A national postal operator delivers online grocery orders and packs them in city depots. At each depot, staff hand bagged goods to a fleet of small robots on a raised deck. Each robot drives to its order's tote, stops at the deck's edge and tips the bag in. The operator needs such tilting tray sorting robots for loose, soft bags that slide badly and roll off flat trays.

It buys by open tender, with spares priced line by line. Depot staff must therefore be able to change worn wheels with hand tools, and bearings and fasteners must be standard sizes that others sell. The contract covers 4,000 robots a year at a works cost of about €1,300 each.

The deck is dry, indoors and made of coated wooden panels, with 13.56 MHz position tags set in it. Existing docks have two sprung contacts, 25 mm apart and 65 mm above the deck. They give 50 A at 24 V and press with 20 N each. Emergency buttons at the loading table act by radio.

The maker has machining, sheet metal, welding, plastics, rubber, casting and electronics assembly in house or at regular suppliers, and buys motors, batteries and sensors.

| Need | Target or limit |
|---|---|
| Payload | 5 kg, bags to 320 mm long and 140 mm deep |
| Height with tray level | 340 mm at most |
| Turning on the spot | within a 500 mm circle |
| Empty mass | 12 kg at most |
| Speed, acceleration | 2.5 m/s, 1.5 m/s² loaded |
| Tipping | floor at 60° or steeper within 1 s |
| Reach of the lip when tipped | 60 mm past the robot's side |
| Running time | 4 h at 30 W average, 24 V |
| Charging | 10 min at most |
| Steps between panels | 1 mm |
| Stop from full speed after loss of supply | 1.5 m |
| Wheel change | from outside, body closed |

# The design

## What the deck and the bags ask

The heaviest driving case is the mass limit plus payload, 17 kg. At 1.5 m/s² that needs 25.5 N, or 0.41 N m at each of two 65 mm wheels.

The heaviest tipping case is a 5 kg item at the back of the level tray, farthest from the hinge. The bag must also stay in while the robot brakes, so the tray becomes a scoop. Its floor rises 8.6° to the lip, and its lowest line, the keel, lies near the back wall.

## Where to hinge the scoop, and other layout choices

| Choice | Taken | Rejected, and why |
|---|---|---|
| Driving | two wheels on the middle axis, a caster at each end | a steered drive wheel: it needs a steering axis and must swivel before each turn on the spot |
| Hinge | inside the body, near the discharge side | a central pivot: at 60° the lip drops 165 × sin 60° = 143 mm, so the floor must stand at 263 mm and the rim near 426 mm, over the 340 mm limit; nor does the lip reach past the side |
| Tilt drive | motor further in, with crank and link | a 52 mm gearbox on the hinge line: it runs into the left wheel well |
| Grip over panel steps | one sprung caster | sprung drive wheels: two more swing arms and guides, which the cost aim doesn't allow |
| Battery | lithium titanate | ordinary lithium cells: 50 A into 5 Ah is ten times the capacity per hour |

The body is a 430 mm circle cut to 336 mm wide, and the scoop's back corners follow nearly the same circle. The battery lies on the side away from the discharge, as a counterweight. With 50 N on the tipped lip, 88 mm outside the wheel's centre, the overturning moment is 4.4 N m, and the scoop's own weight adds about 1 N m. The 7.6 kg of robot without its scoop holds with about 11 N m. A short 5 kg bag that leaves the lip 110 mm off its middle is worse. About the line from the left wheel to a caster, it gives 50 N × 140 mm = 7 N m and the scoop 0.7, against some 7.6 × 9.81 × 0.11 = 8 N m. Two skids under the lower shell's left corners therefore catch the robot as it starts to lean. About the line from the left wheel to a skid, bag and scoop give 50 N × 105 mm + 1 = 6.3 N m, against 7.6 × 9.81 × 0.146 = 10.9 N m. The skids end 4 mm above the deck: the nose can sink 1.7 mm before the rocker meets its buffer, and a panel step takes 1 mm, which leaves 1.3 mm for the buffer's give and worn tyres.

## Driving on a 32.5 mm axle

The low axle fixes the motor. A 42 mm frame leaves 1 mm over the shell's floor; a 57 mm frame would come out below it. The two gearmotors lie tail to tail, with 30 mm between their encoders.

A gear of 5:1 on 4,000 rpm gives 800 rpm, or 2.7 m/s. Torque is 0.18 × 5 × 0.92 = 0.83 N m. Two 6001 bearings carry each output shaft close to the wheel.

The front caster sits on a rocker. Its spring (0.36 N/mm, pressed 7 mm) gives 2.5 N, which the lever turns into about 4 N at the caster. It is this soft so that the drive wheels keep their load. When the robot speeds up with a 5 kg bag, 150 mm long, against the tail wall, I estimate 56 N on the rear caster, and the bag's place near the back wall shifts 18 N from the left wheel to the right. The left wheel keeps (137 − 4 − 56) / 2 − 18, or about 20 N; with 15 N at the front caster it would keep only about 10 N.

The 30 mm between the encoders is too little for two holding brakes. Instead, lost gate supply switches each motor onto a 1 ohm resistor.

## Lifting 5 kg from the keel

| Axis | Needs | Has |
|---|---|---|
| Wheel, each | 0.41 N m | 0.8 rated, 2 peak |
| Tilt, holding at level | 50 N × 237 mm + scoop, about 1.9 = 13.8 N m | 0.32 × 50 × 0.75 = 12 N m at the crank × 1.45 = 17 N m |
| Tilt, speeding up to 200°/s in 0.4 s | 13.8 + 0.4 kg m² × 8.7 rad/s² = 17.3 N m | 25 peak |

A 30 mm crank pulls a 92 mm link on a 36 mm lever. This linkage multiplies torque most at level, where the load is heaviest. At peak the link carries 1.3 kN, of which the nearer hinge bearing takes about 0.9 kN. A 6000 bearing stands about 2 kN at rest.

The gearbox's own bearings set how fast the scoop may start. The link pulls 35.5 mm outside the front one, and the rear one is only 10 mm further back. Speeding up in 0.4 s gives 17.3 N m / 31.6 mm = 0.55 kN in the link, and 0.55 × 45.5 / 10 = 2.5 kN on the front 6002, which stands about 2.85 kN at rest. A start in 0.2 s would put 3.0 kN on it.

Two 6 mm steel arms rise through slots in the cover. An extruded aluminium box is clamped between them and carries the scoop's floor out towards the keel, since otherwise the plastic alone would have to take the twist. I estimate 80 MPa in the arms, still to be tested, against a yield of 355 MPa.

At 81° the arms' cross pin meets a rubber buffer. At level the scoop rests on four rubber pads, so the tilt needs no brake there.

## What 4,000 a year pays for

| Pieces | Material | Process, and what it asks |
|---|---|---|
| Scoop, top cover, lower shell | ABS | injection moulded; 1° draft, bosses, ribs and the shell's skids in one piece |
| Sensor window | PC | injection moulded; thin before the sensors |
| Contact holder | PA6-GF30 V0 | injection moulded |
| Rest pads; tyres | NBR; TPU | moulded; the tyre directly on its hub |
| Drive brackets, tilt supports | aluminium A380 | die cast; soles, pilots and bearing seats machined |
| Tray carrier | aluminium 6063 | extruded, sawn, milled |
| Chassis plate | aluminium 5052 | laser-cut |
| Arms, link, crank, stop bracket | steel S355 | laser-cut; eyes reamed, bracket bent |
| Caster bridge, rocker, fork | steel DC01 | laser-cut and bent |
| Battery strap, sensor brackets | aluminium 5052 | laser-cut and bent |
| Hinge shaft, cross pin | steel C45 | turned; the shaft's seat ground |
| Hubs, hinge sleeve, spring cap | aluminium 6061 | turned |
| Spring post; rocker pin | free-cutting steel; stainless 303 | turned |
| Charge contacts; hub caps | brass C260; aluminium 5052 | stamped |

Thermoforming would make the scoop's skin, but its feet, ribs and screw bosses would have to be bonded on 4,000 times. For the flat steel pieces, laser cutting avoids press tools.

Gearmotors, casters, battery, sensors and fasteners are bought. Hinge bearings, keys, most loose nuts and most screws are ISO or DIN parts.

## Power, leads and eyes

The 24 V, 5 Ah pack feeds a motor board with three bridges. A second board holds controller and radio. The tag reader looks down through the plastic floor, and the chassis plate is cut away there. A slit joins this opening to the front caster's, but metal still surrounds the two together, so the reading distance is to be tested. Three 45° distance sensors, set 30° apart, cover 105° through the nose window.

No wire crosses the hinge. Motor, sensor and battery leads end in keyed plugs. The distance sensors hang on the cover, so their leads have a loop and are plugged in while the cover stands tilted.

## Building it upwards

1. Screw the chassis, with motor support and hinge shaft, into the lower shell.
2. Lower in the wheel drives; fit wheels from outside.
3. Fit reader and motor board, then tilt motor, crank, arms and front support.
4. Add end stop, casters, main board, charge contacts and battery.
5. Pass the cover over the arms and fix it with eight screws from above.
6. Bolt on carrier and scoop.

For a wheel change, the taped hub cap peels off, one M4 screw comes out and the keyed hub slides off.

## Check against the brief

| Target | Verdict |
|---|---|
| 5 kg; 320 × 140 mm bags | to be tested: a short bag near the lip's end leaves almost no margin on wheel and caster, so the skids must catch the robot, with 10.9 N m against 6.3; the tilt drive suffices by calculation, with 13.8 N m of 17 and 2.5 kN of 2.85 on the gearbox bearing; the scoop is 368 mm wide and 163 mm deep inside |
| Height 340 mm | met: 301 mm |
| Turning circle 500 mm | met: 440 mm over the charge contacts |
| Mass 12 kg | to be tested: estimated 9 kg, and about 0.5 kg more with the larger pack below, not counting the tilt brake |
| 2.5 m/s | met: 2.7 m/s at rated motor speed |
| 1.5 m/s² | to be tested: torque suffices; with a 150 mm bag against the tail wall the left wheel needs a friction of 10.5 / 20, or about 0.5, with a 100 mm bag about 0.6, and I expect 0.7 |
| 60° within 1 s | met by calculation: 71°; 80° of travel takes 80/200 + 0.4 = 0.8 s |
| Lip 60 mm past the side | met: 73 mm |
| 4 h at 30 W | missed: 24 × 5 / 30 = 4.0 h when new, but only 3.2 h at 80% of the pack's capacity; a 6.5 Ah pack must replace it, which at 80% of its capacity still gives 24 × 6.5 × 0.8 / 30 = 4.2 h, and room for it has to be found |
| Charge in 10 min | to be tested: 5 Ah / 50 A = 6 min without taper, or 7.8 min with 6.5 Ah; a full pack of ten cells needs about 27 V, so the buyer must say whether the docks go above 24 V, or else the pack must change |
| 1 mm steps | met with new tyres: the caster rises at least 1.4 mm and drops 1.9 mm; missed once the tyres wear by over 0.2 mm, since wear takes double its depth from the rise; the rocker needs more travel, with the skids' clearance to match |
| Stop within 1.5 m | to be tested: estimated 1.1 m |
| Wheel change from outside | met: the open well leaves 35 − 32.5 = 2.5 mm round the tyre |
| Existing docks | to be tested: strips 25 mm apart, faces 62 to 68 mm high but flat only up to 65 mm, just where the docks' contacts press, so the bend must move up; their push asks 40 N × 32.5 mm / 2 = 0.65 N m of each wheel, within 0.8, but nothing holds a robot without power there, and a way to do so must be worked out |
| Emergency buttons by radio | not shown: the controller cuts the gate supply, but whether it still does so after a fault must be worked out |
| Bags stay in | to be tested: toward the lip the floor's slope alone holds 9.81 × tan 8.6° = 1.5 m/s² |
| Standard bearings and fasteners | met for hinge bearings, most loose nuts and most screws; the two M4 × 75 carrier screws aren't an ISO 4762 length and must become M4 × 80, if that clears; the 16 cover and shell screws are slotted to DIN 923, since with a hexagon socket they would not be standard parts, though a slot is slower to drive; gearmotors are bought as units |
| €1,300 | not costed, which must be done before release; served by the single sprung caster, laser-cut steel and one-piece mouldings, but the larger pack and the tilt brake add to it |

Trade-offs I accept:

- The thin chassis plate twists as the scoop lifts, so its far foot lags by an estimated 7 to 12 mm.
- With 5 kg only 30 mm ahead of centre, or with 5 kg at the centre and braking at only 1.5 m/s², the front caster's soft spring is overcome and the rocker runs on its buffer.
- A robot left switched on empties its battery within about a day.

Three things I don't accept. If the scoop jams near full tilt, the motor's peak torque puts over 5 kN on the tilt gearbox's front bearing, far above its rating; the motor board must limit the torque by angle, to keep the link under 2.85 × 10 / 45.5 = 0.63 kN, and the rotor's impact has to be worked out. The arm slots have no seal, and a leaking bag can drip into the body; they need a drip guard, which isn't drawn yet. And without power, a raised loaded scoop sinks on its braking resistor instead of holding, and can crush a hand beneath it. The tilt motor needs a spring-applied brake, with a torque still to be worked out that holds the load but spares the gearbox's front bearing. Little room lies between the two: the load takes 13.8 / (1.45 × 50) = 0.19 N m at the motor, and with the gearbox's friction on the brake's side about 0.20 N m already puts 2.85 kN on the bearing.

The model that follows doesn't yet have the tilt brake, the drip guard, the larger pack or the rocker's longer travel. All four hold up its release: without the brake someone could be hurt, without the guard a leak can reach the electronics, and without the other two the robot falls short of the brief.

design.py (build123d, millimetres) builds the pieces and their assembly, and ends with product, the parts list, where each made piece names the folder of its shop programs. Its other words: bodies: what moves as one, the first standing still; joins: how the copies of a body hold; joints: a tree, each at 0 in the pose drawn; stops: copies that meet at the end of a range; loops: pins that close a linkage; couples: gears, screws, belts and cables; rolls: how it runs on the floor; springs: their two ends; cables: drawn only; order: each copy with the way it comes from, and how far; show: about six seconds of the product at work; along: threaded on before the wire is fixed; carries: the load of its use; yearly: how many are made in a year; spec: the ratings, loads, sizes and flows of such a product; drives: what moves each axis; tools: tool points with their payload; unit: two parts of one bought reducer or screw. Part 1 of 3:

FILE: design.py
"""Tilting tray sorting robot: two driven wheels, two casters and a scoop that tips to one side.

The nose looks to -y, the scoop discharges to -x, and the origin lies on the deck between the wheels.
"""
from functools import cache
from math import acos, atan2, cos, degrees, dist, radians, sin, sqrt, tan

from build123d import *


# ---- Body
TURN_R, HALF_W, CORNER_R = 215, 168, 65  # nose and tail lie on the turning circle
BOTTOM_Z, WAIST_Z, TOP_Z = 8, 55, 120  # the plan's sizes hold at the waist
SHOULDER_R, BILGE_R, WALL, DRAFT = 22, 6, 2.5, 1
SEAM_Z, SEAM_GAP = 42, 0.4
SKIRT_T, LIP_H, REBATE_INSET, LIP_PLAY = 3.1, 2.5, 1.1, 0.2  # the shell's lip stands in a rebate of the cover
SIDE_SEAM = [(-162, SEAM_Z), (-115, 47), (-72, 57), (-36, 67), (0, 71), (36, 66), (72, 54), (108, 45), (140, SEAM_Z)]  # y, z
NOSE_SEAM = [(-128, SEAM_Z), (-64, 46), (0, 49), (64, 46), (128, SEAM_Z)]  # x, z
TAIL_SEAM, TAIL_NOTCH = [(39, 76), (95, 56), (150, SEAM_Z)], (32, 84)  # x, z of one half
WINDOW_TOP_Z, WINDOW_EDGE = 93, [(133, 96), (126, 85), (49, 79), (43, 69)]  # x, z of one half
WINDOW_PLAY, WINDOW_FLANGE, WINDOW_FLANGE_T, GLUE_LINE = 0.45, 3, 1.5, 0.15
PANE_SUNK, PANE_T, PANE_RIM, PANE_HALF = 0.3, 1.5, 0.8, 113  # the pane is as thin as a time-of-flight sensor's cover glass
POCKET_W, POCKET_INSET, POCKET_SIDE_Y, POCKET_NOSE_ANGLE, POCKET_TAIL_ANGLE = 11, 10.5, 51, 33, 55
ARM_Y, SLOT_W, SLOT_X = (-53, -113), (10, 9), (-149, 32)
SLOT_GAP_AFT = 2  # the loaded arms lean toward the tail
SLOT_CORNER_R = 1.5  # square at the hinge end, so that the arms clear the cover while the end buffer gives
PAD_X, PAD_Y, PAD_D, PAD_H, PAD_FOOT_L, PAD_FOOT_T, PAD_DIMPLE_D, PAD_DIMPLE = 53, 171, 14, 14, 36, 1, 6, 2
PAD_STEM_D, PAD_BARB_D = 7, 8.4
RIB_T, COVER_RIB_H, COVER_RIB_X, COVER_RIB_Y = 1.4, 4.5, (-100, 75), (-145, -83, -15, 55, 140)

# ---- Holes for screws and press-in parts
CLEAR_M3, CLEAR_M4, CLEAR_M5, CLINCH_M3, CLINCH_M4, HEAD_ROOM, LEAD_IN = 3.4, 4.5, 5.5, 4.2, 5.4, 8.6, 0.3
TAPPING_PILOT_D, TAPPING_BOSS_D, TAPPING_L = 2.3, 5.8, 9.5  # for tapping screws of 2.9
HOUSING_SHANK_D, HOUSING_HOLE_D, HOUSING_HEAD_ROOM, STUD_L = 5.5, 6.4, 10, 6  # the shoulder seats on metal, so the plastic carries no preload

# ---- Chassis
CHASSIS_Z, CHASSIS_T, CHASSIS_INSET, PILLAR_L = 13, 3, 4.5, 80
DECK_Z = CHASSIS_Z + CHASSIS_T
POCKET_Z = DECK_Z + PILLAR_L + WALL
SHEET_T, BLANK_R = 2, 3
SHELL_SCREW_GRIDS, SHELL_STANDOFF_D, SHELL_STANDOFF_L = ((302, 224), (96, 388)), 7.1, 6
FLOOR_RIB_X, FLOOR_RIB_Y, FLOOR_RIB_L = 52, 68, (270, 302)
SKIDS, SKID_Z, SKID_D = ((-128, -148), (-128, 148)), 4, 10  # they catch the robot if a bag on the lip's end makes it lean, and clear the panel steps
CHASSIS_WINDOWS = [((90, -82), 56, 44), ((74, 84), 86, 56), ((-84, 101), 92, 44)]  # middle, length, width

# ---- Wheels
WHEEL_D, TYRE_W, TYRE_CROWN, HUB_D, TRACK = 65, 24, 0.5, 44, 306
AXLE_Z = WHEEL_D / 2
WELL_R, WELL_X, WELL_HOLE_D = 35, 138, 22
HUB_RIB_D, HUB_RIB_W, HUB_FACE, HUB_BOSS_D, HUB_BOSS, HUB_RECESS_D, HUB_RECESS = 54, 16, 13, 20, 18, 15, 4
HUB_CAP_D, HUB_CAP_T, HUB_CAP_SEAT_D, HUB_CAP_SEAT = 41, 0.5, 41.4, 0.3  # the bright disc closes the hub's face
WHEEL_FLANGE_X, BRACKET_T, BRACKET_HALF, BRACKET_REACH = 126, 5, 36, 28
BRACKET_SCREWS, BRACKET_DOWELS = ([(side * 30, along) for side in (-1, 1) for along in row] for row in ((9, 23), (16,)))

# ---- Gearmotors of the 42 frame: gear, pilot, bolt circle, shaft and DIN 6885 key
WHEEL_GEAR = dict(d=42, length=36, pilot=25, circle=35, screw=4, shaft=10, collar=3, seat=9, tip=35.5, key=3, key_l=18, hub_depth=1.4, motor=61, bearing=(12, 28, 8))  # 6001
TILT_GEAR = dict(d=52, length=62, pilot=32, circle=43, screw=4, shaft=14, collar=3, seat=11, tip=25.5, key=5, key_l=14, hub_depth=2.3, motor=81, bearing=(15, 32, 9))  # 6002
MOTOR_D, ROTOR_D, MOTOR_CAP, ENCODER_D, ENCODER_L, OUTLET, OUTLET_RISE = 42, 22, 10, 31, 14, 2, 40
WHEEL_RATIO, TILT_RATIO = 5, 50

# ---- Tilt
HINGE, TILT, TILT_MAX, TILT_STOP = (-130, 72), 70, 80, 81  # x, z of the axis; degrees from level
ARM_T, ARM_EYE_R, ARM_TOP, ARM_DEPTH, ARM_END = 6, 13, 67, 10, 153
NECK_IN, NECK_OUT = (53, 22.5), (66, 11)  # the goose neck's elbow, from the hinge
LEVER_L, LEVER_ANGLE, LEVER_R = 36, -105, 10
CRANK_AT, CRANK_L, CRANK_T, CRANK_R, LINK_L, LINK_W, LINK_R = (-35, 85), 30, 15, 15, 92, 6, 10  # the link's slim shank clears the crank's washer while the end buffer gives
PIN_D, PIN_BODY_D, PIN_JOURNAL, BUSH_D, BUSH_L, BUSH_FLANGE, RUN_PLAY, PRESS = 8, 12, 8, 10, 7.5, 1, 0.06, 0.04
SHAFT_D, SHAFT_THREAD, SHAFT_THREAD_L, SPACER_D, RING_T, SLEEVE_D, SLEEVE_BORE = 10, 8, 12, 14, 2, 16, 10.2
SHAFT_HEAD_AF, SHAFT_HEAD_L = 13, 8
BEARING_D, BEARING_W, BEARING_SEAT_D, BEARING_SHOULDER_D = 26, 8, 25.98, 22  # ball bearing 6000; the rear one is fixed in an N7 seat with retaining compound
FLOAT_SEAT_D, FLOAT_SEAT_L = 26.01, 9  # the front one slides in an H7 seat, which takes up the arms' plate tolerance
SUPPORT_T, SUPPORT_WEB, SUPPORT_RIM, SUPPORT_BOSS_R, FOOT_T, FOOT_REACH, FOOT_HOLES_AT = 10, 4, 3.5, 17, 6, 20, 14.5
CAST_DRAFT, CORE_DRAFT, CAST_STOCK, CAST_FILLET = 1.5, 3, 0.5, 1
MOTOR_FOOT, MOTOR_FOOT_SCREWS, MOTOR_FOOT_DOWELS = (-2, 118), (14, 58, 102), (5, 111)  # x from the hinge
FRONT_FOOT, FRONT_FOOT_SCREWS, FRONT_FOOT_DOWELS = (-2, 56), (15, 39), (5, 49)  # x from the hinge
DOWEL_D, DOWEL_SEAT_D, DOWEL_L, HOME_AT, HOME_D, HOME_GAP = 4, 3.98, 8, (32, 9), 8, 1
BUFFER_D, BUFFER_H, BUFFER_STUD_D, BUFFER_STUD_L, STOP_Y, STOP_W, STOP_T, STOP_WALL_X, STOP_END_X = 20, 8, 6, 18, -92, 30, 4, -78, -108
ARM_MID_Y, ARM_GAP = sum(ARM_Y) / 2, ARM_Y[0] - ARM_Y[1] - ARM_T
SEAT_Y = (ARM_Y[0] + ARM_T / 2 + RING_T, ARM_Y[1] - ARM_T / 2 - RING_T)  # inner faces of the two bearings
TILT_FLANGE_Y = SEAT_Y[0] + SUPPORT_T
CRANK_Y = TILT_FLANGE_Y - TILT_GEAR["seat"]
LINK_Y = CRANK_Y - CRANK_T - BUSH_FLANGE
LINK_SPACER_L = ARM_Y[0] - ARM_T / 2 - (CRANK_Y - CRANK_T)
STACK_L = SEAT_Y[0] - SEAT_Y[1] + 2 * (BEARING_W + RING_T)

# ---- Scoop, drawn level in the robot's frame
SCOOP_T, SCOOP_HALF, SCOOP_R, SCOOP_RIM_Z, SCOOP_EDGE_R = 3, 187, 215, 301, 3
SCOOP_LIP, SCOOP_KEEL, SCOOP_KNEE, SCOOP_KNEE_R, SCOOP_BACK_X = (-165, 176), (107, 135), (174, 212), 95, 181
LIP_HALF, LIP_CORNER_R = 135, 130
SWEEP_CENTRE, SWEEP_A = (-18, 158), 92  # the side walls fall to the lip along an ellipse
BEAD_T, BEAD_H = 2, 4
GATE_PAD_X = 103
SCOOP_FOOT_D = 14
SCOOP_FOOT_BORE, SCOOP_FOOT_WEB = 9, 1.6
PLINTH_X, PLINTH_NOSE, PLINTH_NOSE_R, PLINTH_PITCH, PLINTH_RIBS, SCOOP_RIB_T = (-101, 23), 15, 18, 30, 5, 2.2
SCOOP_SCREW_X, SCOOP_SCREW_Y, SCOOP_BOSS_D, INSERT_D, INSERT_L = (-40, 4), 97, 10, 5, 8  # M4 heat-set inserts
INSERT_FLANGE_D, INSERT_FLANGE_T = 8, 1  # the flange seats on the carrier, so the ABS carries no preload

# ---- Carrier: an extruded box takes the twist of the overhanging scoop, and its wing bears the floor out to the keel
CARRIER_X, CARRIER_WALL, WING_X, WING_T, WING_TIP_T, BOSS_ROOM = (-56, 23), 1.8, 93, 3, 1.8, 12
PORT_X, PORT_D, PORT_SLIT = (-51, 17), 9, 2.8  # two screw ports, clamped between the arms

# ---- Casters
CASTER_Y, CASTER_H, CASTER_D, CASTER_W, CASTER_TRAIL, CASTER_PLATE, CASTER_PITCH = 158, 40, 30, 13, 10, 42, 30
CASTER_WELL_D, CASTER_WELL_Z = 57, 33
BRIDGE_W, BRIDGE_LEG_X, BRIDGE_END_X, BRIDGE_SCREWS = 44, 32, 52, (88, 24)
ROCKER_PIVOT, ROCKER_X, ROCKER_HALF, ROCKER_TOP_Z, ROCKER_PIN_D = (62, 53), (-54, 71), 27, 61, 6
FORK_L, FORK_PLAY, FORK_SCREW_PITCH, CLIP_GROOVE_D, CLIP_T = 26, 0.4, 26, 5, 0.7
FORK_HALF = ROCKER_HALF + SHEET_T + FORK_PLAY
CLIP_AT = FORK_HALF + SHEET_T / 2 + 0.3
POST_X, POST_D, POST_NECK_D, POST_HOLE_D, POST_DROP, POST_TRAVEL, CAP_D, CAP_NOSE_D, CAP_T = -42, 13, 7, 9.6, 4, 8, 22, 15.5, 4
SPRING_D, SPRING_WIRE, SPRING_COILS, SPRING_FITTED, SPRING_FREE = 18.7, 1, 5, 22, 29  # soft, so that the left wheel keeps its grip with the load in the keel
ROCKER_BUFFER_BORE, ROCKER_BUFFER_D, ROCKER_BUFFER_L = 6.8, 14, 5  # it grips the post's neck under the cap, and takes the nose's load in loaded stops
POST_THREAD_L, POST_DRILL_L = 9, 12
POST_SHOULDER = CASTER_H - POST_DROP - DECK_Z
POST_L = POST_SHOULDER + POST_DROP + SHEET_T + POST_TRAVEL
CAP_L = SPRING_FITTED - POST_TRAVEL + CAP_T

# ---- Battery and electrics
CONTACT_W, CONTACT_T, CONTACT_X, CONTACT_Z, CONTACT_LIP, CONTACT_FACE_Y, CONTACT_CORNER_R = 20, 1.5, 12.5, 66.5, 6, 218.5, 1.5  # the bright tail strips
CONTACT_END_Y, CONTACT_SCREW_Y, STRIP_SCREW_Y = 169, 177, 192  # the end that takes the dock's thrust, the terminal, the strip's own fixing
HOLDER_Y, HOLDER_W, HOLDER_D, HOLDER_NOTCH, HOLDER_PARTITION = 185, 53, 40, (16.5, 30), (2, 16, 7)
HOLDER_SCREW_X, HOLDER_SCREW_Y, HOLDER_FOOT_W, HOLDER_FOOT_T = 33, 191, 14, 4
CONTACT_NUT_AF, CONTACT_NUT_H, NUT_POCKET_PLAY, LUG_W, LUG_T, LUG_L, LUG_BARREL_D, LUG_BARREL_L = 8, 4.7, 0.4, 12, 1, 18, 7, 10  # M5
SPRING_WASHER_D, SPRING_WASHER_T, SPRING_WASHER_FITTED = 11, 1.2, 1.4  # DIN 6796 for M5, 1.55 high when free
BUTTON_ANGLE, BUTTON_Z, BUTTON_D = 4, 77.5, 8  # the red tail light
BUTTON_BEZEL, BUTTON_STROKE = 1, 2
SWITCH_AT, SWITCH_Z, SWITCH_WELL, SWITCH_CUTOUT = (80, 160), 14.5, (28, 22), (19.2, 12.9)  # a 21 x 15 rocker switch, sunk in the floor
BATTERY, BATTERY_AT, STRAP_W, STRAP_FOOT, FOAM_T, FOAM_FITTED = (126, 88, 88), (74, 84), 40, 17, 8, 5.4
# the sockets in the pack's rear face: middle (x, z), section of the plug, length of its grip, pitch of its poles
PACK_SOCKETS = dict(charge=((24, 70), (10, 21), 16, 11), supply=((40, 38), (8, 16), 10, 7.2))
SOCKET_PROUD, SOCKET_DEPTH, SOCKET_WALL, SOCKET_KEY = 3, 8, 1, 2
FENCE_L, FENCE_T, FENCE_H, SADDLE_W, SADDLE_EYE = 48, 3, 10, 14, 6  # battery fences and wire saddles
READER, READER_Y, READER_SCREW_X, READER_Z = (50, 40, 10), -94, 31, 11.5
RANGER_PITCH, RANGER_FOOT_Y, RANGER_BRACKET_W, RANGER_HANG = 27, -181, 36, 19  # the brackets hang on the cover that carries the pane
RANGER_ANGLES, RANGER_Z = (-30, 0, 30), (89.3, 87, 89.3)  # three fans of 45 degrees overlap to 105, each clear of the pane's rim
RANGER_BODY, RANGER_HEAD = (19, 16, 16), (11, 6, 2)
GASKET_T, GASKET_FITTED, GASKET_OPENING, GASKET_BAR, GASKET_R = 2, 1.4, 3.2, 1.3, 1  # the bar keeps the emitter's light from the receiver
BOARD_T, BOARD_HOLE_D, BOARD_MARGIN, POWER_PIN_D = 1.6, 3.2, 4.5, 1.7
# plug families: pitch, length beyond the end pins, depth, height with the plug in
PLUGS = dict(VH=(3.96, 3.9, 8.5, 16), PH=(2, 3.9, 4.5, 8), SH=(1, 3, 2.9, 6.3))
MOTOR_BOARD = dict(size=(128, 96), at=(-84, 87), standoff=8, plugs={
    "tilt phases": ("VH", 3, -43, -33), "left phases": ("VH", 3, -3, -33), "right phases": ("VH", 3, 37, -33),
    "tilt sensors": ("PH", 8, -12, 42), "left sensors": ("PH", 8, 9, 42), "right sensors": ("PH", 8, 30, 42),
    "supply": ("VH", 4, -46, 41), "stop": ("SH", 4, -29, 42), "link": ("PH", 6, 48, 42)})
MAIN_BOARD = dict(size=(84, 70), at=(90, -82), standoff=20, plugs={
    "link": ("PH", 6, -18, 28), "battery": ("PH", 4, 4, 28), "reader": ("PH", 4, -27, -28), "home": ("PH", 3, -15, -28),
    "middle ranger": ("PH", 4, -3, -28), "left ranger": ("PH", 4, 9, -28), "right ranger": ("PH", 4, 21, -28)})
GAP_PAD, GAP_PAD_T, GAP_PAD_AT = (112, 14), 5.5, (-3, -19)  # under the three bridges, squeezed to 5

UP = (Align.CENTER, Align.CENTER, Align.MIN)
DOWN = (Align.CENTER, Align.CENTER, Align.MAX)
SIDES = (-1, 1)
FAR = 300


def polar(length, angle, start=(0, 0)):
    return (start[0] + length * cos(radians(angle)), start[1] + length * sin(radians(angle)))


def heading(a, b):
    return degrees(atan2(b[1] - a[1], b[0] - a[0]))


def lean(height, angle=DRAFT):
    return height * tan(radians(angle))


def grid(x_pitch, y_pitch, centre=(0, 0)):
    return [(centre[0] + i * x_pitch / 2, centre[1] + k * y_pitch / 2) for i in SIDES for k in SIDES]


def bolt_circle(gear, centre=(0, 0)):
    return [polar(gear["circle"] / 2, 45 + 90 * k, centre) for k in range(4)]


def board_holes(board, centre=(0, 0)):
    return grid(*(side - 2 * BOARD_MARGIN for side in board["size"]), centre)


def swung(place, angle):
    return polar(dist((0, 0), place), heading((0, 0), place) + angle)


# ---- Places that follow from the sizes
CORNER_AT = (HALF_W - CORNER_R, -sqrt((TURN_R - CORNER_R) ** 2 - (HALF_W - CORNER_R) ** 2))
HALF_POCKETS = [(*polar(CORNER_R - POCKET_INSET, -POCKET_NOSE_ANGLE, CORNER_AT), -POCKET_NOSE_ANGLE), (HALF_W - POCKET_INSET, -POCKET_SIDE_Y, 0),
                (HALF_W - POCKET_INSET, POCKET_SIDE_Y, 0), (*polar(TURN_R - POCKET_INSET, POCKET_TAIL_ANGLE), POCKET_TAIL_ANGLE)]
POCKETS = HALF_POCKETS + [(-x, y, 180 - angle) for x, y, angle in HALF_POCKETS]  # x, y and the way it opens
PILLARS = [(x, y) for x, y, _ in POCKETS]
SHELL_SCREWS = [place for pitches in SHELL_SCREW_GRIDS for place in grid(*pitches)]
PADS = grid(2 * PAD_X, 2 * PAD_Y)
CASTER_WELLS = [(0, side * CASTER_Y) for side in SIDES]
LEVER_PIN = polar(LEVER_L, LEVER_ANGLE + TILT, HINGE)
CRANK_SPAN = dist(CRANK_AT, LEVER_PIN)
CRANK_ANGLE = heading(CRANK_AT, LEVER_PIN) + degrees(acos((CRANK_SPAN**2 + CRANK_L**2 - LINK_L**2) / (2 * CRANK_SPAN * CRANK_L)))
CRANK_PIN = polar(CRANK_L, CRANK_ANGLE, CRANK_AT)
GEAR_AT = (CRANK_AT[0] - HINGE[0], CRANK_AT[1] - HINGE[1])
SOLE = DECK_Z - HINGE[1]
BUFFER_X, BUFFER_Z = polar(LEVER_L, LEVER_ANGLE + TILT_STOP, (HINGE[0], HINGE[1] + PIN_BODY_D / 2))
SCOOP_SCREWS = [(x, side * SCOOP_SCREW_Y) for side in SIDES for x in SCOOP_SCREW_X]
SADDLE_Z = HINGE[1] + ARM_TOP
CARRIER_HALF, BOSS_Z = -ARM_Y[1] - ARM_T / 2, SADDLE_Z + CARRIER_WALL
PORTS = [(x, SADDLE_Z - ARM_DEPTH / 2) for x in PORT_X]
DRIVE_SCREWS, DRIVE_DOWELS = ([(side * (WHEEL_FLANGE_X + BRACKET_T - along), y) for side in SIDES for y, along in holes] for holes in (BRACKET_SCREWS, BRACKET_DOWELS))
FOOT_Y = (TILT_FLANGE_Y - FOOT_HOLES_AT, SEAT_Y[1] - FOOT_HOLES_AT)
SUPPORT_SCREWS = [(HINGE[0] + x, y) for y, row in zip(FOOT_Y, (MOTOR_FOOT_SCREWS, FRONT_FOOT_SCREWS)) for x in row]
DOWELS = [(HINGE[0] + x, y) for y, row in zip(FOOT_Y, (MOTOR_FOOT_DOWELS, FRONT_FOOT_DOWELS)) for x in row]
STOP_SCREWS = [(BUFFER_X, STOP_Y + side * STOP_W / 4) for side in SIDES]  # in line with the buffer's force
FENCES = [(BATTERY_AT[0], BATTERY_AT[1] + side * (BATTERY[1] / 2 + 0.5 + FENCE_T / 2)) for side in SIDES]
STRAP_LEG_X = BATTERY[0] / 2 + 0.5 + SHEET_T / 2
STRAP_SCREW_X = STRAP_LEG_X + STRAP_FOOT - 6.5
STRAP_TOP = BATTERY[2] + FOAM_FITTED
RANGER_SCREWS = [(side * RANGER_BRACKET_W / 4, RANGER_FOOT_Y) for side in SIDES]
PANE_R = TURN_R - PANE_SUNK - PANE_T - lean(RANGER_Z[0] - WAIST_Z)  # its inner face
RANGER_Y = GASKET_FITTED + RANGER_HEAD[2] + RANGER_BODY[2] + SHEET_T / 2 - PANE_R
TERMINALS, STRIP_SCREWS = ([(side * CONTACT_X, y - HOLDER_Y) for side in SIDES] for y in (CONTACT_SCREW_Y, STRIP_SCREW_Y))  # on the holder
DECK_SCREWS = {  # screws that go down into the chassis plate's press nuts: height of the clamped foot, places
    "bridge": (SHEET_T, grid(*BRIDGE_SCREWS, (0, CASTER_Y))),
    "fork": (SHEET_T, [(ROCKER_PIVOT[0], -CASTER_Y + side * FORK_SCREW_PITCH / 2) for side in SIDES]),
    "strap": (SHEET_T, [(BATTERY_AT[0] + side * STRAP_SCREW_X, BATTERY_AT[1]) for side in SIDES]),
    "holder": (HOLDER_FOOT_T, [(side * HOLDER_SCREW_X, HOLDER_SCREW_Y) for side in SIDES])}
DECK_NUTS = [place for _, places in DECK_SCREWS.values() for place in places] + PILLARS
READER_EAR_Z = READER_Z + READER[2] - 2

# ---- Middle lines of the bent strips (x, z)
BRIDGE_LINE = [(-BRIDGE_END_X, DECK_Z + SHEET_T / 2), (-BRIDGE_LEG_X, DECK_Z + SHEET_T / 2), (-BRIDGE_LEG_X, CASTER_H + SHEET_T / 2)]
STRAP_LINE = [(-STRAP_LEG_X - STRAP_FOOT, SHEET_T / 2), (-STRAP_LEG_X, SHEET_T / 2), (-STRAP_LEG_X, STRAP_TOP + SHEET_T / 2)]
ROCKER_LINE = [(-ROCKER_HALF, ROCKER_TOP_Z), (-ROCKER_HALF, CASTER_H + SHEET_T / 2)]
FORK_LINE = [(-FORK_HALF, ROCKER_TOP_Z), (-FORK_HALF, DECK_Z + SHEET_T / 2)]
for half_line in (BRIDGE_LINE, STRAP_LINE, ROCKER_LINE, FORK_LINE):
    half_line += [(-x, z) for x, z in reversed(half_line)]
STOP_LINE = [(STOP_END_X, BUFFER_Z + BUFFER_H + STOP_T / 2), (STOP_WALL_X, BUFFER_Z + BUFFER_H + STOP_T / 2), (STOP_WALL_X, DECK_Z + STOP_T / 2), (STOP_END_X, DECK_Z + STOP_T / 2)]
RANGER_LINE = [(RANGER_FOOT_Y + 6, RANGER_HANG - SHEET_T / 2), (RANGER_Y, RANGER_HANG - SHEET_T / 2), (RANGER_Y, -RANGER_BODY[1] / 2)]
CONTACT_LINE = [(CONTACT_END_Y - CONTACT_SCREW_Y, CONTACT_T / 2), (CONTACT_FACE_Y - CONTACT_SCREW_Y - CONTACT_T / 2, CONTACT_T / 2),
                (CONTACT_FACE_Y - CONTACT_SCREW_Y - CONTACT_T / 2, CONTACT_T - CONTACT_LIP)]


# ======== Shared features
def downward(z):
    """A sketch plane at height z whose normal points down; its y runs against the robot's."""
    return Plane((0, 0, z), x_dir=(1, 0, 0), z_dir=(0, 0, -1))


def outline(corners, plane=Plane.XY):
    """A closed sketch through corners (x, y) or (x, y, radius)."""
    points = [corner[:2] for corner in corners]
    if sum(a[0] * b[1] - a[1] * b[0] for a, b in zip(points, points[1:] + points[:1])) < 0:
        points.reverse()
    with BuildSketch(plane) as sketch:
        Polygon(*points, align=None)
        for x, y, radius in (corner for corner in corners if len(corner) == 3):
            fillet(sketch.vertices().sort_by_distance((x, y, 0))[0], radius)
    return sketch.sketch


def turned(profile):
    """A solid of revolution about z from its half section (r, z)."""
    with BuildPart() as piece:
        revolve(outline(profile, Plane.XZ), Axis.Z)
    return piece.part


def ring(bore, outside, length, edge=0):
    with BuildPart() as piece:
        Cylinder(outside / 2, length, align=UP)
        Hole(bore / 2)
        if edge:
            chamfer(piece.edges().filter_by(GeomType.CIRCLE), edge)
    return piece.part


def drill(places, d, start, end, plane=Plane.XY):
    """Round holes at places on a plane, from start to end along its normal."""
    with BuildSketch(plane.offset(start)) as holes:
        with Locations(*places):
            Circle(d / 2)
    extrude(holes.sketch, end - start, mode=Mode.SUBTRACT)


def cones(places, low_z, high_z, low_d, high_d, mode=Mode.ADD):
    """Drafted bosses or cored holes along z."""
    with Locations(*[(x, y, low_z) for x, y in places]):
        Cone(low_d / 2, high_d / 2, high_z - low_z, align=UP, mode=mode)


def rib(centre, length, width, root_z, tip_z, draft=0.5):
    """A drafted block with its full size at root_z."""
    with BuildPart() as piece:
        with BuildSketch(Plane((*centre, root_z), x_dir=(1, 0, 0), z_dir=(0, 0, tip_z - root_z))):
            Rectangle(length, width)
        extrude(amount=abs(tip_z - root_z), taper=draft)
    return piece.part


def bent_strip(line, thickness, width, corner=BLANK_R):
    """A strip along a middle line in XZ, with square bends of one thickness' inside radius."""
    ways = [(Vector(b) - Vector(a)).normalized() for a, b in zip(line, line[1:])]
    lefts = [Vector(-way.Y, way.X) * thickness / 2 for way in ways]
    faces = []
    for side in SIDES:
        face = [tuple(Vector(line[0]) + lefts[0] * side)[:2]]
        for k, point in enumerate(line[1:-1]):
            inside = ways[k].cross(ways[k + 1]).Z * side > 0
            face.append((*tuple(Vector(point) + (lefts[k] + lefts[k + 1]) * side)[:2], thickness if inside else 2 * thickness))
        faces.append(face + [tuple(Vector(line[-1]) + lefts[-1] * side)[:2]])
    with BuildPart() as piece:
        extrude(outline(faces[0] + faces[1][::-1], Plane.XZ), width / 2, both=True)
        fillet([edge for edge in piece.edges() if abs(edge.length - thickness) < 0.01 and min(dist((edge.center().X, edge.center().Z), end) for end in (line[0], line[-1])) < 0.01], corner)
    return piece.part


def lever_outline(root_r, tip_r, length, angle=0):
    """Two eyes joined by their tangents."""
    flank = degrees(acos((root_r - tip_r) / length))
    tip = polar(length, angle)
    with BuildSketch() as sketch:
        with BuildLine():
            root = ThreePointArc(polar(root_r, angle + flank), polar(-root_r, angle), polar(root_r, angle - flank))
            eye = ThreePointArc(polar(tip_r, angle - flank, tip), polar(tip_r, angle, tip), polar(tip_r, angle + flank, tip))
            Line(root @ 1, eye @ 0)
            Line(eye @ 1, root @ 0)
        make_face()
    return sketch.sketch


def keyway(gear):
    """A hub's keyway to DIN 6885, toward +x."""
    Box(gear["shaft"] / 2 + gear["hub_depth"], gear["key"], FAR, align=(Align.MIN, Align.CENTER, Align.CENTER), mode=Mode.SUBTRACT)


# ======== Skin
def body_plan(inset, plane):
    with BuildSketch(plane) as sketch:
        Circle(TURN_R - inset)
        Rectangle(2 * (HALF_W - inset), 2 * FAR, mode=Mode.INTERSECT)
        fillet(sketch.vertices(), CORNER_R - inset)
    return sketch.sketch


@cache
def below_seam(lift=0):
    """All that lies under the wavy seam between cover and lower shell."""
    def raised(points):
        return [(u, z + lift) for u, z in points]

    def close(left, right):
        Polyline(right, (FAR, right[1]), (FAR, -FAR), (-FAR, -FAR), (-FAR, left[1]), left)

    side, nose, tail = raised(SIDE_SEAM), raised(NOSE_SEAM), raised([TAIL_NOTCH] + TAIL_SEAM)
    with BuildPart() as piece:
        with BuildSketch(Plane.YZ):
            with BuildLine():
                Spline(*side, tangents=[(1, 0), (1, 0)])
                close(side[0], side[-1])
            make_face()
        extrude(amount=FAR, both=True)
        split(bisect_by=Plane.XZ.offset(-side[0][0]), keep=Keep.BOTTOM)
        split(bisect_by=Plane.XZ.offset(-side[-1][0]), keep=Keep.TOP)
        with BuildSketch(Plane.XZ.offset(-side[0][0])):
            with BuildLine():
                Spline(*nose, tangents=[(1, 0), (1, 0)])
                close(nose[0], nose[-1])
            make_face()
        extrude(amount=FAR + side[0][0], dir=(0, -1, 0))
        with BuildSketch(Plane.XZ.offset(-side[-1][0])):
            with BuildLine():
                slope = Spline(*tail[1:], tangents=[polar(1, heading(tail[1], tail[2])), (1, 0)])
                mirror(slope, Plane.YZ)
                Polyline((-tail[1][0], tail[1][1]), (-tail[0][0], tail[0][1]), *tail[:2])
                close((-tail[-1][0], tail[-1][1]), tail[-1])
            make_face()
        extrude(amount=FAR - side[-1][0], dir=(0, 1, 0))
    return piece.part


@cache
def cover_body(inset=0):
    """The cover's skin with its screw pockets, or a surface that lies inset within it."""
    with BuildPart() as piece:
        extrude(body_plan(inset - lean(WAIST_Z), Plane.XY), TOP_Z - inset, taper=DRAFT)
        fillet(piece.edges().group_by(Axis.Z)[-1], SHOULDER_R - inset)
        with BuildSketch(Plane.XY.offset(POCKET_Z - inset)):
            for x, y, angle in POCKETS:
                with Locations(polar(POCKET_INSET, angle, (x, y))):
                    SlotCenterToCenter(2 * POCKET_INSET, POCKET_W + 2 * inset, rotation=angle)
        pockets = extrude(amount=SHOULDER_R + 2 * WALL, mode=Mode.PRIVATE)
        for pocket in pockets.solids():
            add(pocket.draft(pocket.faces().sort_by(Axis.Z)[1:-1], Plane.XY.offset(POCKET_Z), -DRAFT), mode=Mode.SUBTRACT)
    return piece.part


def cover_rebate(grow=0):
    """The room for the shell's lip inside the cover's rim."""
    return cover_body(REBATE_INSET - grow) & below_seam(LIP_H + SEAM_GAP + grow)


def window_prism(grow=0):
    """The sensor window's outline, run out through the nose."""
    left = [(-x, z) for x, z in WINDOW_EDGE]
    with BuildPart() as piece:
        with BuildSketch(Plane.XZ.offset(FAR / 2)):
            with BuildLine():
                Polyline(*left, *WINDOW_EDGE[::-1])
                ThreePointArc(WINDOW_EDGE[0], (0, WINDOW_TOP_Z), left[0])
            make_face()
            if grow:
                offset(amount=grow)
        extrude(amount=FAR / 2, dir=(0, -1, 0))
    return piece.part


def nose_layer(outer, inner):
    """The layer of the cover's drafted nose between two insets."""
    return turned([(TURN_R - inset - lean(z - WAIST_Z), z) for inset, z in ((outer, 0), (outer, FAR), (inner, FAR), (inner, 0))])


def pad_foot(plane, grow=0):
    """The rest pad's lozenge."""
    half_w, half_l = PAD_D / 2 + 2 + grow, PAD_FOOT_L / 2 + 2 * grow
    return outline([(half_w, 0, PAD_D / 2), (0, half_l, 1.5), (-half_w, 0, PAD_D / 2), (0, -half_l, 1.5)], plane)


def make_top_cover():
    ceiling = TOP_Z - WALL
    with BuildPart() as ribs:
        for y in COVER_RIB_Y:
            add(rib((0, y), 2 * HALF_W, RIB_T, ceiling + 0.5, ceiling - COVER_RIB_H))
        for x, start in zip(COVER_RIB_X, (COVER_RIB_Y[2], COVER_RIB_Y[0])):
            add(rib((x, (start + COVER_RIB_Y[-1]) / 2), RIB_T, COVER_RIB_Y[-1] - start, ceiling + 0.5, ceiling - COVER_RIB_H))
        add(cover_body(WALL / 2), mode=Mode.INTERSECT)
    with BuildPart() as piece:
        add(cover_body())
        add(cover_body(WALL), mode=Mode.SUBTRACT)
        add(below_seam(SEAM_GAP), mode=Mode.SUBTRACT)
        add(cover_rebate(), mode=Mode.SUBTRACT)
        add(ribs.part)
        add(window_prism(), mode=Mode.SUBTRACT)
        with BuildSketch(Plane.XY.offset(ceiling - COVER_RIB_H)):
            for y, width in zip(ARM_Y, SLOT_W):
                middle = y + ARM_T / 2 + SLOT_GAP_AFT - width / 2
                with Locations((sum(SLOT_X) / 2, middle)):
                    SlotOverall(SLOT_X[1] - SLOT_X[0], width)
                with Locations((SLOT_X[0] + width, middle)):
                    RectangleRounded(2 * width, width, SLOT_CORNER_R)
        extrude(amount=COVER_RIB_H + 2 * WALL, mode=Mode.SUBTRACT)
        for x, y in PADS:
            extrude(pad_foot(Plane((x, y, TOP_Z - PAD_FOOT_T)), 0.2), WALL, mode=Mode.SUBTRACT)
        cones(PADS, ceiling - PAD_FOOT_T, ceiling + 0.5, PAD_D, PAD_D + 6)
        drill(PADS, PAD_STEM_D, ceiling - 2 * PAD_FOOT_T, TOP_Z)
        drill(PILLARS, HOUSING_HOLE_D, POCKET_Z - WALL - 1, POCKET_Z + 1)
        for angle, z in zip(RANGER_ANGLES, RANGER_Z):  # bosses for the sensor brackets
            bosses = [swung(place, angle) for place in RANGER_SCREWS]
            cones(bosses, z + RANGER_HANG, ceiling + 0.5, TAPPING_BOSS_D, TAPPING_BOSS_D + 0.3)
            cones(bosses, z + RANGER_HANG, ceiling, TAPPING_PILOT_D + 0.1, TAPPING_PILOT_D - 0.15, Mode.SUBTRACT)
    return piece.part


def pane_hollow(grow=0):
    """The room behind the pane, inside its rim."""
    with BuildPart() as room:
        add(window_prism(grow - WINDOW_PLAY - PANE_RIM))
        Box(2 * (PANE_HALF + grow), 2 * FAR, FAR, mode=Mode.INTERSECT)
        add(nose_layer(PANE_SUNK + PANE_T - grow, 2 * WALL), mode=Mode.INTERSECT)
    return room.part


def make_sensor_window():
    with BuildPart() as flange:  # bonded behind the cover's wall
        add(window_prism(WINDOW_FLANGE))
        add(window_prism(-WINDOW_PLAY - 1.5 * PANE_RIM), mode=Mode.SUBTRACT)
        add(nose_layer(WALL + GLUE_LINE, WALL + WINDOW_FLANGE_T), mode=Mode.INTERSECT)
    with BuildPart() as piece:
        add(window_prism(-WINDOW_PLAY))
        add(nose_layer(PANE_SUNK, WALL + PANE_SUNK), mode=Mode.INTERSECT)
        add(flange.part)
        add(pane_hollow(), mode=Mode.SUBTRACT)
    return piece.part


@cache
def shell_body(inset=0):
    """The lower shell's skin with the wells of wheels and switch, or a surface that lies inset within it."""
    radius = WELL_R + inset
    spring = polar(radius, DRAFT, (0, AXLE_Z))
    sill = spring[0] + lean(spring[1])
    with BuildPart() as well:
        with BuildSketch(Plane.YZ):
            with BuildLine():
                ThreePointArc(spring, (0, AXLE_Z + radius), (-spring[0], spring[1]))
                Polyline((-spring[0], spring[1]), (-sill, 0), (sill, 0), spring)
            make_face()
        extrude(amount=FAR, dir=(1, 0, 0))
        split(bisect_by=Plane((WELL_X - inset, 0, BOTTOM_Z), z_dir=(1, 0, -lean(1))))
    with BuildPart() as piece:
        extrude(body_plan(inset * SKIRT_T / WALL - lean(TOP_Z - WAIST_Z), downward(TOP_Z)), TOP_Z - BOTTOM_Z - inset, taper=DRAFT)
        fillet(piece.edges().group_by(Axis.Z)[0], BILGE_R - inset)
        with PolarLocations(0, 2):
            add(well.part, mode=Mode.SUBTRACT)
        add(rib(SWITCH_AT, *(side + 2 * inset for side in SWITCH_WELL), 0, SWITCH_Z + inset, DRAFT), mode=Mode.SUBTRACT)
    return piece.part


def tail_panel(angle, z):
    """The plane that touches the tail's skin, so many degrees round toward +x."""
    return Plane((*polar(TURN_R + lean(z - WAIST_Z), 90 - angle), z), x_dir=(*polar(1, 180 - angle), 0), z_dir=(*polar(1, 90 - angle), -lean(1)))


def shell_openings(reach):
    """The openings that side cores form, each run outward by reach: two axles and the tail."""
    openings = []
    for side in SIDES:
        with BuildPart() as axle:
            with BuildSketch(Plane((side * (WELL_X - 2 * WALL), 0, AXLE_Z), z_dir=(side, 0, 0))):
                Circle(WELL_HOLE_D / 2)
            extrude(amount=reach)
        openings.append(axle.part)
    with BuildPart() as panel:
        with BuildSketch(Plane.XZ.offset(-HALF_W)):
            with Locations(*[(side * CONTACT_X, CONTACT_Z + CONTACT_T / 2) for side in SIDES]):
                Rectangle(CONTACT_W + 1, CONTACT_T + 1)
            with Locations((tail_panel(BUTTON_ANGLE, BUTTON_Z).offset(-WALL / 2).origin.X, BUTTON_Z)):
                Circle(BUTTON_D / 2 + 0.2)
        extrude(amount=HALF_W - TURN_R - reach)
    return openings + [panel.part - shell_body(WALL + 1)]


def make_lower_shell():
    floor = BOTTOM_Z + WALL
    reader_bosses = [(side * READER_SCREW_X, READER_Y) for side in SIDES]
    with BuildPart() as seats:  # the chassis plate lies on these
        cones(SHELL_SCREWS, floor - 0.5, CHASSIS_Z, 17, 16)
        for side in SIDES:
            add(rib((side * FLOOR_RIB_X, 0), RIB_T, FLOOR_RIB_L[0], floor - 0.5, CHASSIS_Z - 0.3))
            add(rib((0, side * FLOOR_RIB_Y), FLOOR_RIB_L[1], RIB_T, floor - 0.5, CHASSIS_Z - 0.3))
        for fence in FENCES:  # these rise through the plate and keep the battery from sliding
            add(rib(fence, FENCE_L, FENCE_T, floor - 0.5, DECK_Z + FENCE_H, DRAFT))
        Box(2 * WELL_X, MOTOR_D, FAR, mode=Mode.SUBTRACT)
        add(shell_body(WALL / 2), mode=Mode.INTERSECT)
    with BuildPart() as ledge:  # the cover's rim lies here, outside the lip
        Cylinder(TURN_R + WALL, TAIL_NOTCH[1] + 2 * LIP_H, align=UP)
        add(cover_body(REBATE_INSET + LIP_PLAY), mode=Mode.SUBTRACT)
        add(below_seam(), mode=Mode.SUBTRACT)
    well_taper = 2 * lean(CASTER_WELL_Z - BOTTOM_Z, 0.6)
    with BuildPart() as piece:
        add(shell_body())
        add(shell_body(WALL), mode=Mode.SUBTRACT)
        add(below_seam(LIP_H), mode=Mode.INTERSECT)
        add(ledge.part, mode=Mode.SUBTRACT)
        add(seats.part)
        add(shell_openings(4 * WALL), mode=Mode.SUBTRACT)
        add(rib(SWITCH_AT, *SWITCH_CUTOUT, SWITCH_Z, SWITCH_Z + WALL, 0), mode=Mode.SUBTRACT)
        drill(SHELL_SCREWS, HOUSING_HEAD_ROOM, 0, CHASSIS_Z - WALL)
        drill(SHELL_SCREWS, HOUSING_HOLE_D, 0, CHASSIS_Z)
        drill(DRIVE_SCREWS + STOP_SCREWS + SUPPORT_SCREWS[-2:], HEAD_ROOM, 0, CHASSIS_Z)  # access to wheel drives, end stop and front support
        drill(DECK_NUTS, HEAD_ROOM, floor - 0.6, CHASSIS_Z)  # room for the screws' tips
        drill(DOWELS[-2:], DOWEL_D + 1.5, 0, CHASSIS_Z)
        cones(CASTER_WELLS, floor - 0.5, CASTER_WELL_Z, CASTER_WELL_D + 2 * RIB_T + 0.6, CASTER_WELL_D + 2 * RIB_T + 0.6 - well_taper)  # keep film and fingers out
        cones(CASTER_WELLS, BOTTOM_Z, CASTER_WELL_Z, CASTER_WELL_D, CASTER_WELL_D - well_taper, Mode.SUBTRACT)
        cones(reader_bosses, floor - 0.5, READER_EAR_Z, 6.6, 6.2)
        drill(reader_bosses, TAPPING_PILOT_D, floor, READER_EAR_Z)
        cones(SKIDS, SKID_Z, BOTTOM_Z + 0.5, SKID_D, SKID_D + 2 * (BOTTOM_Z + 0.5 - SKID_Z))  # flanks of 45 degrees slide over panel edges
        cones(SKIDS, SKID_Z + WALL, floor + 0.5, SKID_D - 2, SKID_D - 2 + 2 * (floor + 0.5 - SKID_Z - WALL), Mode.SUBTRACT)
    return piece.part


def make_rest_pad():
    neck = -PAD_FOOT_T - WALL
    with BuildPart() as piece:
        add(turned([(0, PAD_H), (PAD_D / 2, PAD_H, 0.5), (PAD_D / 2, -PAD_FOOT_T), (PAD_STEM_D / 2, -PAD_FOOT_T), (PAD_STEM_D / 2, neck), (PAD_BARB_D / 2, neck),
                    (PAD_BARB_D / 2, neck - 0.5), (PAD_STEM_D / 2 - 0.5, neck - 3.5), (0, neck - 3.5)]))
        extrude(pad_foot(Plane.XY), -PAD_FOOT_T)
        cones([(0, 0)], PAD_H - PAD_DIMPLE, PAD_H, PAD_DIMPLE_D - 1, PAD_DIMPLE_D, Mode.SUBTRACT)
        cones([(0, 0)], neck - 3.5, PAD_H - 5, 3.6, 3, Mode.SUBTRACT)
    return piece.part


# ======== Scoop
def floor_z(x):
    """Height of the scoop's underside."""
    return SCOOP_KEEL[1] + (x - SCOOP_KEEL[0]) * tan(radians(heading(SCOOP_LIP, SCOOP_KEEL)))


@cache
def scoop_body(inset=0):
    """The scoop as a solid that runs on above its rim; with an inset, the room in it, open at the lip."""
    top = SCOOP_RIM_Z + 20
    back_x = SCOOP_BACK_X + 40 / tan(radians(heading(SCOOP_KNEE, (SCOOP_BACK_X, SCOOP_RIM_Z))))
    with BuildPart() as piece:
        with BuildSketch(Plane.XZ):
            add(outline([(-FAR, floor_z(-FAR)), SCOOP_KEEL, (*SCOOP_KNEE, SCOOP_KNEE_R), (back_x, SCOOP_RIM_Z + 40), (-FAR, SCOOP_RIM_Z + 40)]))
            if inset:
                offset(amount=-inset, kind=Kind.INTERSECTION)
        extrude(amount=FAR, both=True)
        extrude(scoop_plan(inset, top), top - TOP_Z, taper=DRAFT, mode=Mode.INTERSECT)
        fillet([edge for edge in piece.edges() if edge.bounding_box().min.Z < SCOOP_RIM_Z and edge.bounding_box().max.X > SCOOP_LIP[0]], SCOOP_EDGE_R - inset / 2)
    return piece.part


def scoop_plan(inset, z):
    """Two straight sides, and back corners that stay within the turning circle."""
    grow = lean(z - SCOOP_KEEL[1]) - inset
    half, radius = SCOOP_HALF + grow, SCOOP_R + grow
    corner_x, mouth_x = sqrt(radius**2 - half**2), SCOOP_LIP[0] - 10 - inset
    with BuildSketch(downward(z)) as sketch:
        with BuildLine():
            ThreePointArc((corner_x, -half), (radius, 0), (corner_x, half))
            Polyline((corner_x, half), (mouth_x, half), (mouth_x, -half), (corner_x, -half))
        make_face()
    return sketch.sketch


@cache
def above_rim(drop=0):
    """All that lies over the scoop's rim, the sweep of its side walls and its lip."""
    inside = SCOOP_T / cos(radians(heading(SCOOP_LIP, SCOOP_KEEL))) - drop
    x, z = SWEEP_CENTRE
    with BuildPart() as piece:
        with BuildSketch(Plane.XZ):
            add(outline([(-FAR, floor_z(-FAR) + inside), (x, floor_z(x) + inside), (x, SCOOP_RIM_Z - drop), (FAR, SCOOP_RIM_Z - drop), (FAR, 2 * FAR), (-FAR, 2 * FAR)]))
            with Locations(SWEEP_CENTRE):
                Ellipse(SWEEP_A - drop, SCOOP_RIM_Z - z - drop, mode=Mode.SUBTRACT)
        extrude(amount=FAR, both=True)
    return piece.part


def foot_cores(depth):
    """The two hollows of a foot; its rim and the web between them stand on the pad."""
    with BuildPart() as cores:
        cones([(0, 0)], 0, depth, SCOOP_FOOT_BORE, SCOOP_FOOT_BORE - 2 * lean(depth, 0.6))
        add(rib((0, 0), SCOOP_FOOT_D, SCOOP_FOOT_WEB + 2 * lean(depth, 0.6), depth + 1, -1, 0.6), mode=Mode.SUBTRACT)
    return cores.part


def scoop_plinth(root_z):
    """Round-nosed ribs and a cross wall round the carrier's end; the rib over the front arm runs on and closes the box."""
    (nose, end), wall_x, sole = PLINTH_X, CARRIER_X[0] - SCOOP_RIB_T, SADDLE_Z + 0.5
    with BuildPart() as plinth:
        for k in range(PLINTH_RIBS):
            y = ARM_MID_Y + (k - PLINTH_RIBS // 2) * PLINTH_PITCH
            stop = end if y == ARM_Y[1] else wall_x
            add(rib(((nose + stop) / 2 - 1, y), stop - nose + 2, SCOOP_RIB_T, root_z, SADDLE_Z))
        add(rib((wall_x, ARM_MID_Y), SCOOP_RIB_T, (PLINTH_RIBS - 1) * PLINTH_PITCH + SCOOP_RIB_T, root_z, SADDLE_Z))
        extrude(outline([(nose, root_z), (nose + PLINTH_NOSE, sole, PLINTH_NOSE_R), (FAR, sole), (FAR, root_z)], Plane.XZ), FAR, both=True, mode=Mode.INTERSECT)
    return plinth.part


def make_scoop():
    foot_z, root_z = TOP_Z + PAD_H, floor_z(PLINTH_X[0]) + 1
    wall_end = (SWEEP_CENTRE[0] - SWEEP_A, SCOOP_HALF + 1)
    with BuildPart() as underside:
        cones(PADS, foot_z, root_z, SCOOP_FOOT_D, SCOOP_FOOT_D + 0.7)
        cones(SCOOP_SCREWS, BOSS_Z + INSERT_FLANGE_T, root_z, SCOOP_BOSS_D, SCOOP_BOSS_D + 0.6)
        add(scoop_plinth(root_z))
        cones([(GATE_PAD_X, 0)], foot_z, root_z, 6.5, 7.5)  # gate pad
        add(scoop_body(SCOOP_T / 2), mode=Mode.SUBTRACT)
    with BuildPart() as bead:
        extrude(outline([(SCOOP_BACK_X - 1, SCOOP_RIM_Z + 1), (SCOOP_BACK_X + BEAD_T, SCOOP_RIM_Z + 1), (SCOOP_BACK_X + BEAD_T - 0.5, SCOOP_RIM_Z - BEAD_H + 1),
                         (SCOOP_BACK_X - 1, SCOOP_RIM_Z - BEAD_H)], Plane.XZ), FAR, both=True)
        extrude(scoop_plan(0.5, SCOOP_RIM_Z + 2), 2 * BEAD_H, taper=DRAFT, mode=Mode.INTERSECT)
    with BuildPart() as piece:
        add(scoop_body())
        add(bead.part)
        add(underside.part)
        add(scoop_body(SCOOP_T), mode=Mode.SUBTRACT)
        add(above_rim(), mode=Mode.SUBTRACT)
        with BuildSketch():  # the lip and its cut corners
            with BuildLine():
                corner = RadiusArc((SCOOP_LIP[0], LIP_HALF), wall_end, LIP_CORNER_R)
                mirror(corner, Plane.XZ)
                Line((SCOOP_LIP[0], -LIP_HALF), (SCOOP_LIP[0], LIP_HALF))
                Polyline(wall_end, (wall_end[0], FAR), (-FAR, FAR), (-FAR, -FAR), (wall_end[0], -FAR), (wall_end[0], -wall_end[1]))
            make_face()
        extrude(amount=FAR, dir=(0, 0, 1), mode=Mode.SUBTRACT)
        for x, y in PADS:
            with Locations((x, y, foot_z)):
                add(foot_cores(floor_z(x) - foot_z), mode=Mode.SUBTRACT)
        for x, y in SCOOP_SCREWS:
            cones([(x, y)], BOSS_Z, floor_z(x) - 0.5, INSERT_D - 0.1, INSERT_D - 0.5, Mode.SUBTRACT)
        cones(SCOOP_SCREWS, BOSS_Z, BOSS_Z + INSERT_L, INSERT_D + 0.05, INSERT_D - 0.1, Mode.SUBTRACT)
    return piece.part


def carrier_section():
    """The extruded section, with the robot's z as its y."""
    (near, far), wall = CARRIER_X, CARRIER_WALL
    with BuildSketch() as section:
        add(outline([(near, SADDLE_Z, 0.4), (far, SADDLE_Z, 1), (far, floor_z(far) - WING_T, 3), (WING_X, floor_z(WING_X) - WING_TIP_T, 0.8), (WING_X, floor_z(WING_X), 0.8),
                     (near, floor_z(near), 2)]))
        add(outline([(near + wall, BOSS_Z, 1), (far - WING_T, BOSS_Z, 1), (far - WING_T, floor_z(far - WING_T) - wall, 2), (near + wall, floor_z(near + wall) - wall, 1)]), mode=Mode.SUBTRACT)
        with Locations(*PORTS):
            Circle(PORT_D / 2)
            Rectangle(PORT_D, ARM_DEPTH / 2, align=(Align.CENTER, Align.MIN))
            Circle(CLEAR_M4 / 2, mode=Mode.SUBTRACT)
            Rectangle(PORT_SLIT, PORT_D, align=(Align.CENTER, Align.MAX), mode=Mode.SUBTRACT)
    return section.sketch

def make_tray_carrier():
    with BuildPart() as piece:
        with BuildSketch(Plane.XZ):
            add(carrier_section())
        extrude(amount=CARRIER_HALF, both=True)
        with Locations(*[(x, ARM_GAP - CARRIER_HALF, SADDLE_Z) for x in PORT_X]):
            Box(PORT_D + 1, FAR, ARM_DEPTH, align=(Align.CENTER, Align.MIN, Align.MAX), mode=Mode.SUBTRACT)
        drill(SCOOP_SCREWS, CLEAR_M4, SADDLE_Z, BOSS_Z)
        drill(SCOOP_SCREWS, BOSS_ROOM, BOSS_Z, FAR)
    return piece.part


def make_tilt_arm():
    with BuildPart() as piece:
        with BuildSketch() as blank:
            add(outline([(0, -10), (*NECK_OUT, 14), (NECK_OUT[0], ARM_TOP - ARM_DEPTH, 4), (ARM_END, ARM_TOP - ARM_DEPTH, 2), (ARM_END, ARM_TOP, 2),
                         (NECK_IN[0], ARM_TOP, 10), (*NECK_IN, 9), (0, 11)]))
            add(lever_outline(ARM_EYE_R, LEVER_R, LEVER_L, LEVER_ANGLE))
            fillet([corner for corner in blank.vertices() if 2 < corner.X < ARM_EYE_R and -9 < corner.Y < ARM_EYE_R and abs(corner.Y) > 5.5], 4)
        extrude(amount=ARM_T)
        for eye, d in (((0, 0), SHAFT_D), (polar(LEVER_L, LEVER_ANGLE), PIN_D - PRESS)):
            drill([eye], d, 0, ARM_T)
            cones([eye], ARM_T - LEAD_IN, ARM_T, d, d + 2 * LEAD_IN, Mode.SUBTRACT)
        drill([(x - HINGE[0], z - HINGE[1]) for x, z in PORTS], CLEAR_M4, 0, ARM_T)
    return piece.part


# ======== Tilt linkage
def make_crank():
    with BuildPart() as piece:
        extrude(lever_outline(CRANK_R, LINK_R, CRANK_L), CRANK_T)
        drill([(0, 0)], TILT_GEAR["shaft"], 0, CRANK_T)
        cones([(0, 0)], 0, LEAD_IN, TILT_GEAR["shaft"] + 2 * LEAD_IN, TILT_GEAR["shaft"], Mode.SUBTRACT)
        keyway(TILT_GEAR)
        drill([(CRANK_L, 0)], 6, 0, CRANK_T)  # M6
    return piece.part


def make_tilt_link():
    eyes = [(0, 0), (LINK_L, 0)]
    with BuildPart() as piece:
        with BuildSketch() as blank:
            Rectangle(LINK_L, LINK_W, align=(Align.MIN, Align.CENTER))
            with Locations(*eyes):
                Circle(LINK_R)
            fillet([corner for corner in blank.vertices() if abs(corner.Y) > 1], LINK_R)
        extrude(amount=ARM_T)
        drill(eyes, BUSH_D, 0, ARM_T)
        cones(eyes, 0, LEAD_IN, BUSH_D + 2 * LEAD_IN, BUSH_D, Mode.SUBTRACT)
    return piece.part


def make_cross_pin():
    spigot, journal, body = PIN_D / 2, ARM_T + LINK_SPACER_L + PIN_JOURNAL, PIN_BODY_D / 2
    length = ARM_GAP + 2 * ARM_T
    return turned([(0, 0), (spigot - 0.5, 0), (spigot, 1), (spigot, journal), (body - 0.3, journal), (body, journal + 0.3), (body, length - ARM_T - 0.3),
                   (body - 0.3, length - ARM_T), (spigot, length - ARM_T), (spigot, length - 1), (spigot - 0.5, length), (0, length)])


def make_hinge_shaft():
    seat, thread, half = SHAFT_D / 2 - 0.005, SHAFT_THREAD / 2, STACK_L / 2 - 1
    end = [(seat, half - 0.5), (seat - 0.5, half), (thread - 0.9, half), (thread - 0.9, half + 2), (thread, half + 2), (thread, half + SHAFT_THREAD_L - 1),
           (thread - 1, half + SHAFT_THREAD_L), (0, half + SHAFT_THREAD_L)]
    head_z = -STACK_L / 2
    with BuildPart() as piece:
        add(turned([(0, head_z), (seat, head_z), *end]))
        hexagon(SHAFT_HEAD_AF, head_z - SHAFT_HEAD_L, head_z)
    return piece.part


def make_hinge_sleeve():
    return ring(SLEEVE_BORE, SLEEVE_D, ARM_GAP, 0.4)


def cast_support(corners, foot, bosses, ribs):
    """A die-cast side support: flat back, rim, bosses (place, radius, height), ribs and a foot with stock under it."""
    low, high = SOLE - CAST_STOCK - lean(FOOT_REACH, CAST_DRAFT), SOLE + FOOT_T
    with BuildSketch() as fields:
        add(outline(corners))
        offset(amount=-SUPPORT_RIM)
        split(bisect_by=Plane.XZ.offset(-high - 0.5), keep=Keep.BOTTOM)
        for place, radius, _ in bosses:
            with Locations(place):
                Circle(radius + 0.3, mode=Mode.SUBTRACT)
        for start, end in ribs:
            with Locations(Pos(*start) * Rot(0, 0, heading(start, end))):
                Rectangle(dist(start, end), SUPPORT_RIM, align=(Align.MIN, Align.CENTER), mode=Mode.SUBTRACT)
    with BuildPart() as piece:
        extrude(outline(corners), SUPPORT_T - 1, taper=CAST_DRAFT)
        for field in fields.faces().filter_by(lambda face: face.area > 100):
            add(cored_pocket(field), mode=Mode.SUBTRACT)
        for place, radius, height in bosses:
            cones([place], 0, height, 2 * radius, 2 * (radius - lean(height, CORE_DRAFT)))
        extrude(outline([(foot[0], low), (foot[1], low), (foot[1], high, 2), (foot[0], high, 2)]), FOOT_REACH, taper=CAST_DRAFT)
    return piece.part


def cored_pocket(field):
    """The drafted and rounded pocket over one field of a support's web."""
    with BuildPart() as pocket:
        with BuildSketch(Plane.XY.offset(SUPPORT_WEB)):
            add(field)
            offset(amount=-2 * CAST_FILLET)
            offset(amount=2 * CAST_FILLET)
        extrude(amount=SUPPORT_T, dir=(0, 0, 1))
        draft(pocket.faces().sort_by(Axis.Z)[1:-1], Plane.XY.offset(SUPPORT_WEB), -CORE_DRAFT)
        fillet(pocket.edges().group_by(Axis.Z)[0], CAST_FILLET)
    return pocket.part


def machine_foot(sole, screws, dowels):
    """The milled sole with its M4 and dowel holes, at (x, z)."""
    split(bisect_by=Plane.XZ.offset(-sole), keep=Keep.BOTTOM)
    drill(screws, 4, -sole - FOOT_T - 0.5, -sole, Plane.XZ)
    drill(dowels, DOWEL_SEAT_D, -sole - FOOT_T - 0.5, -sole, Plane.XZ)
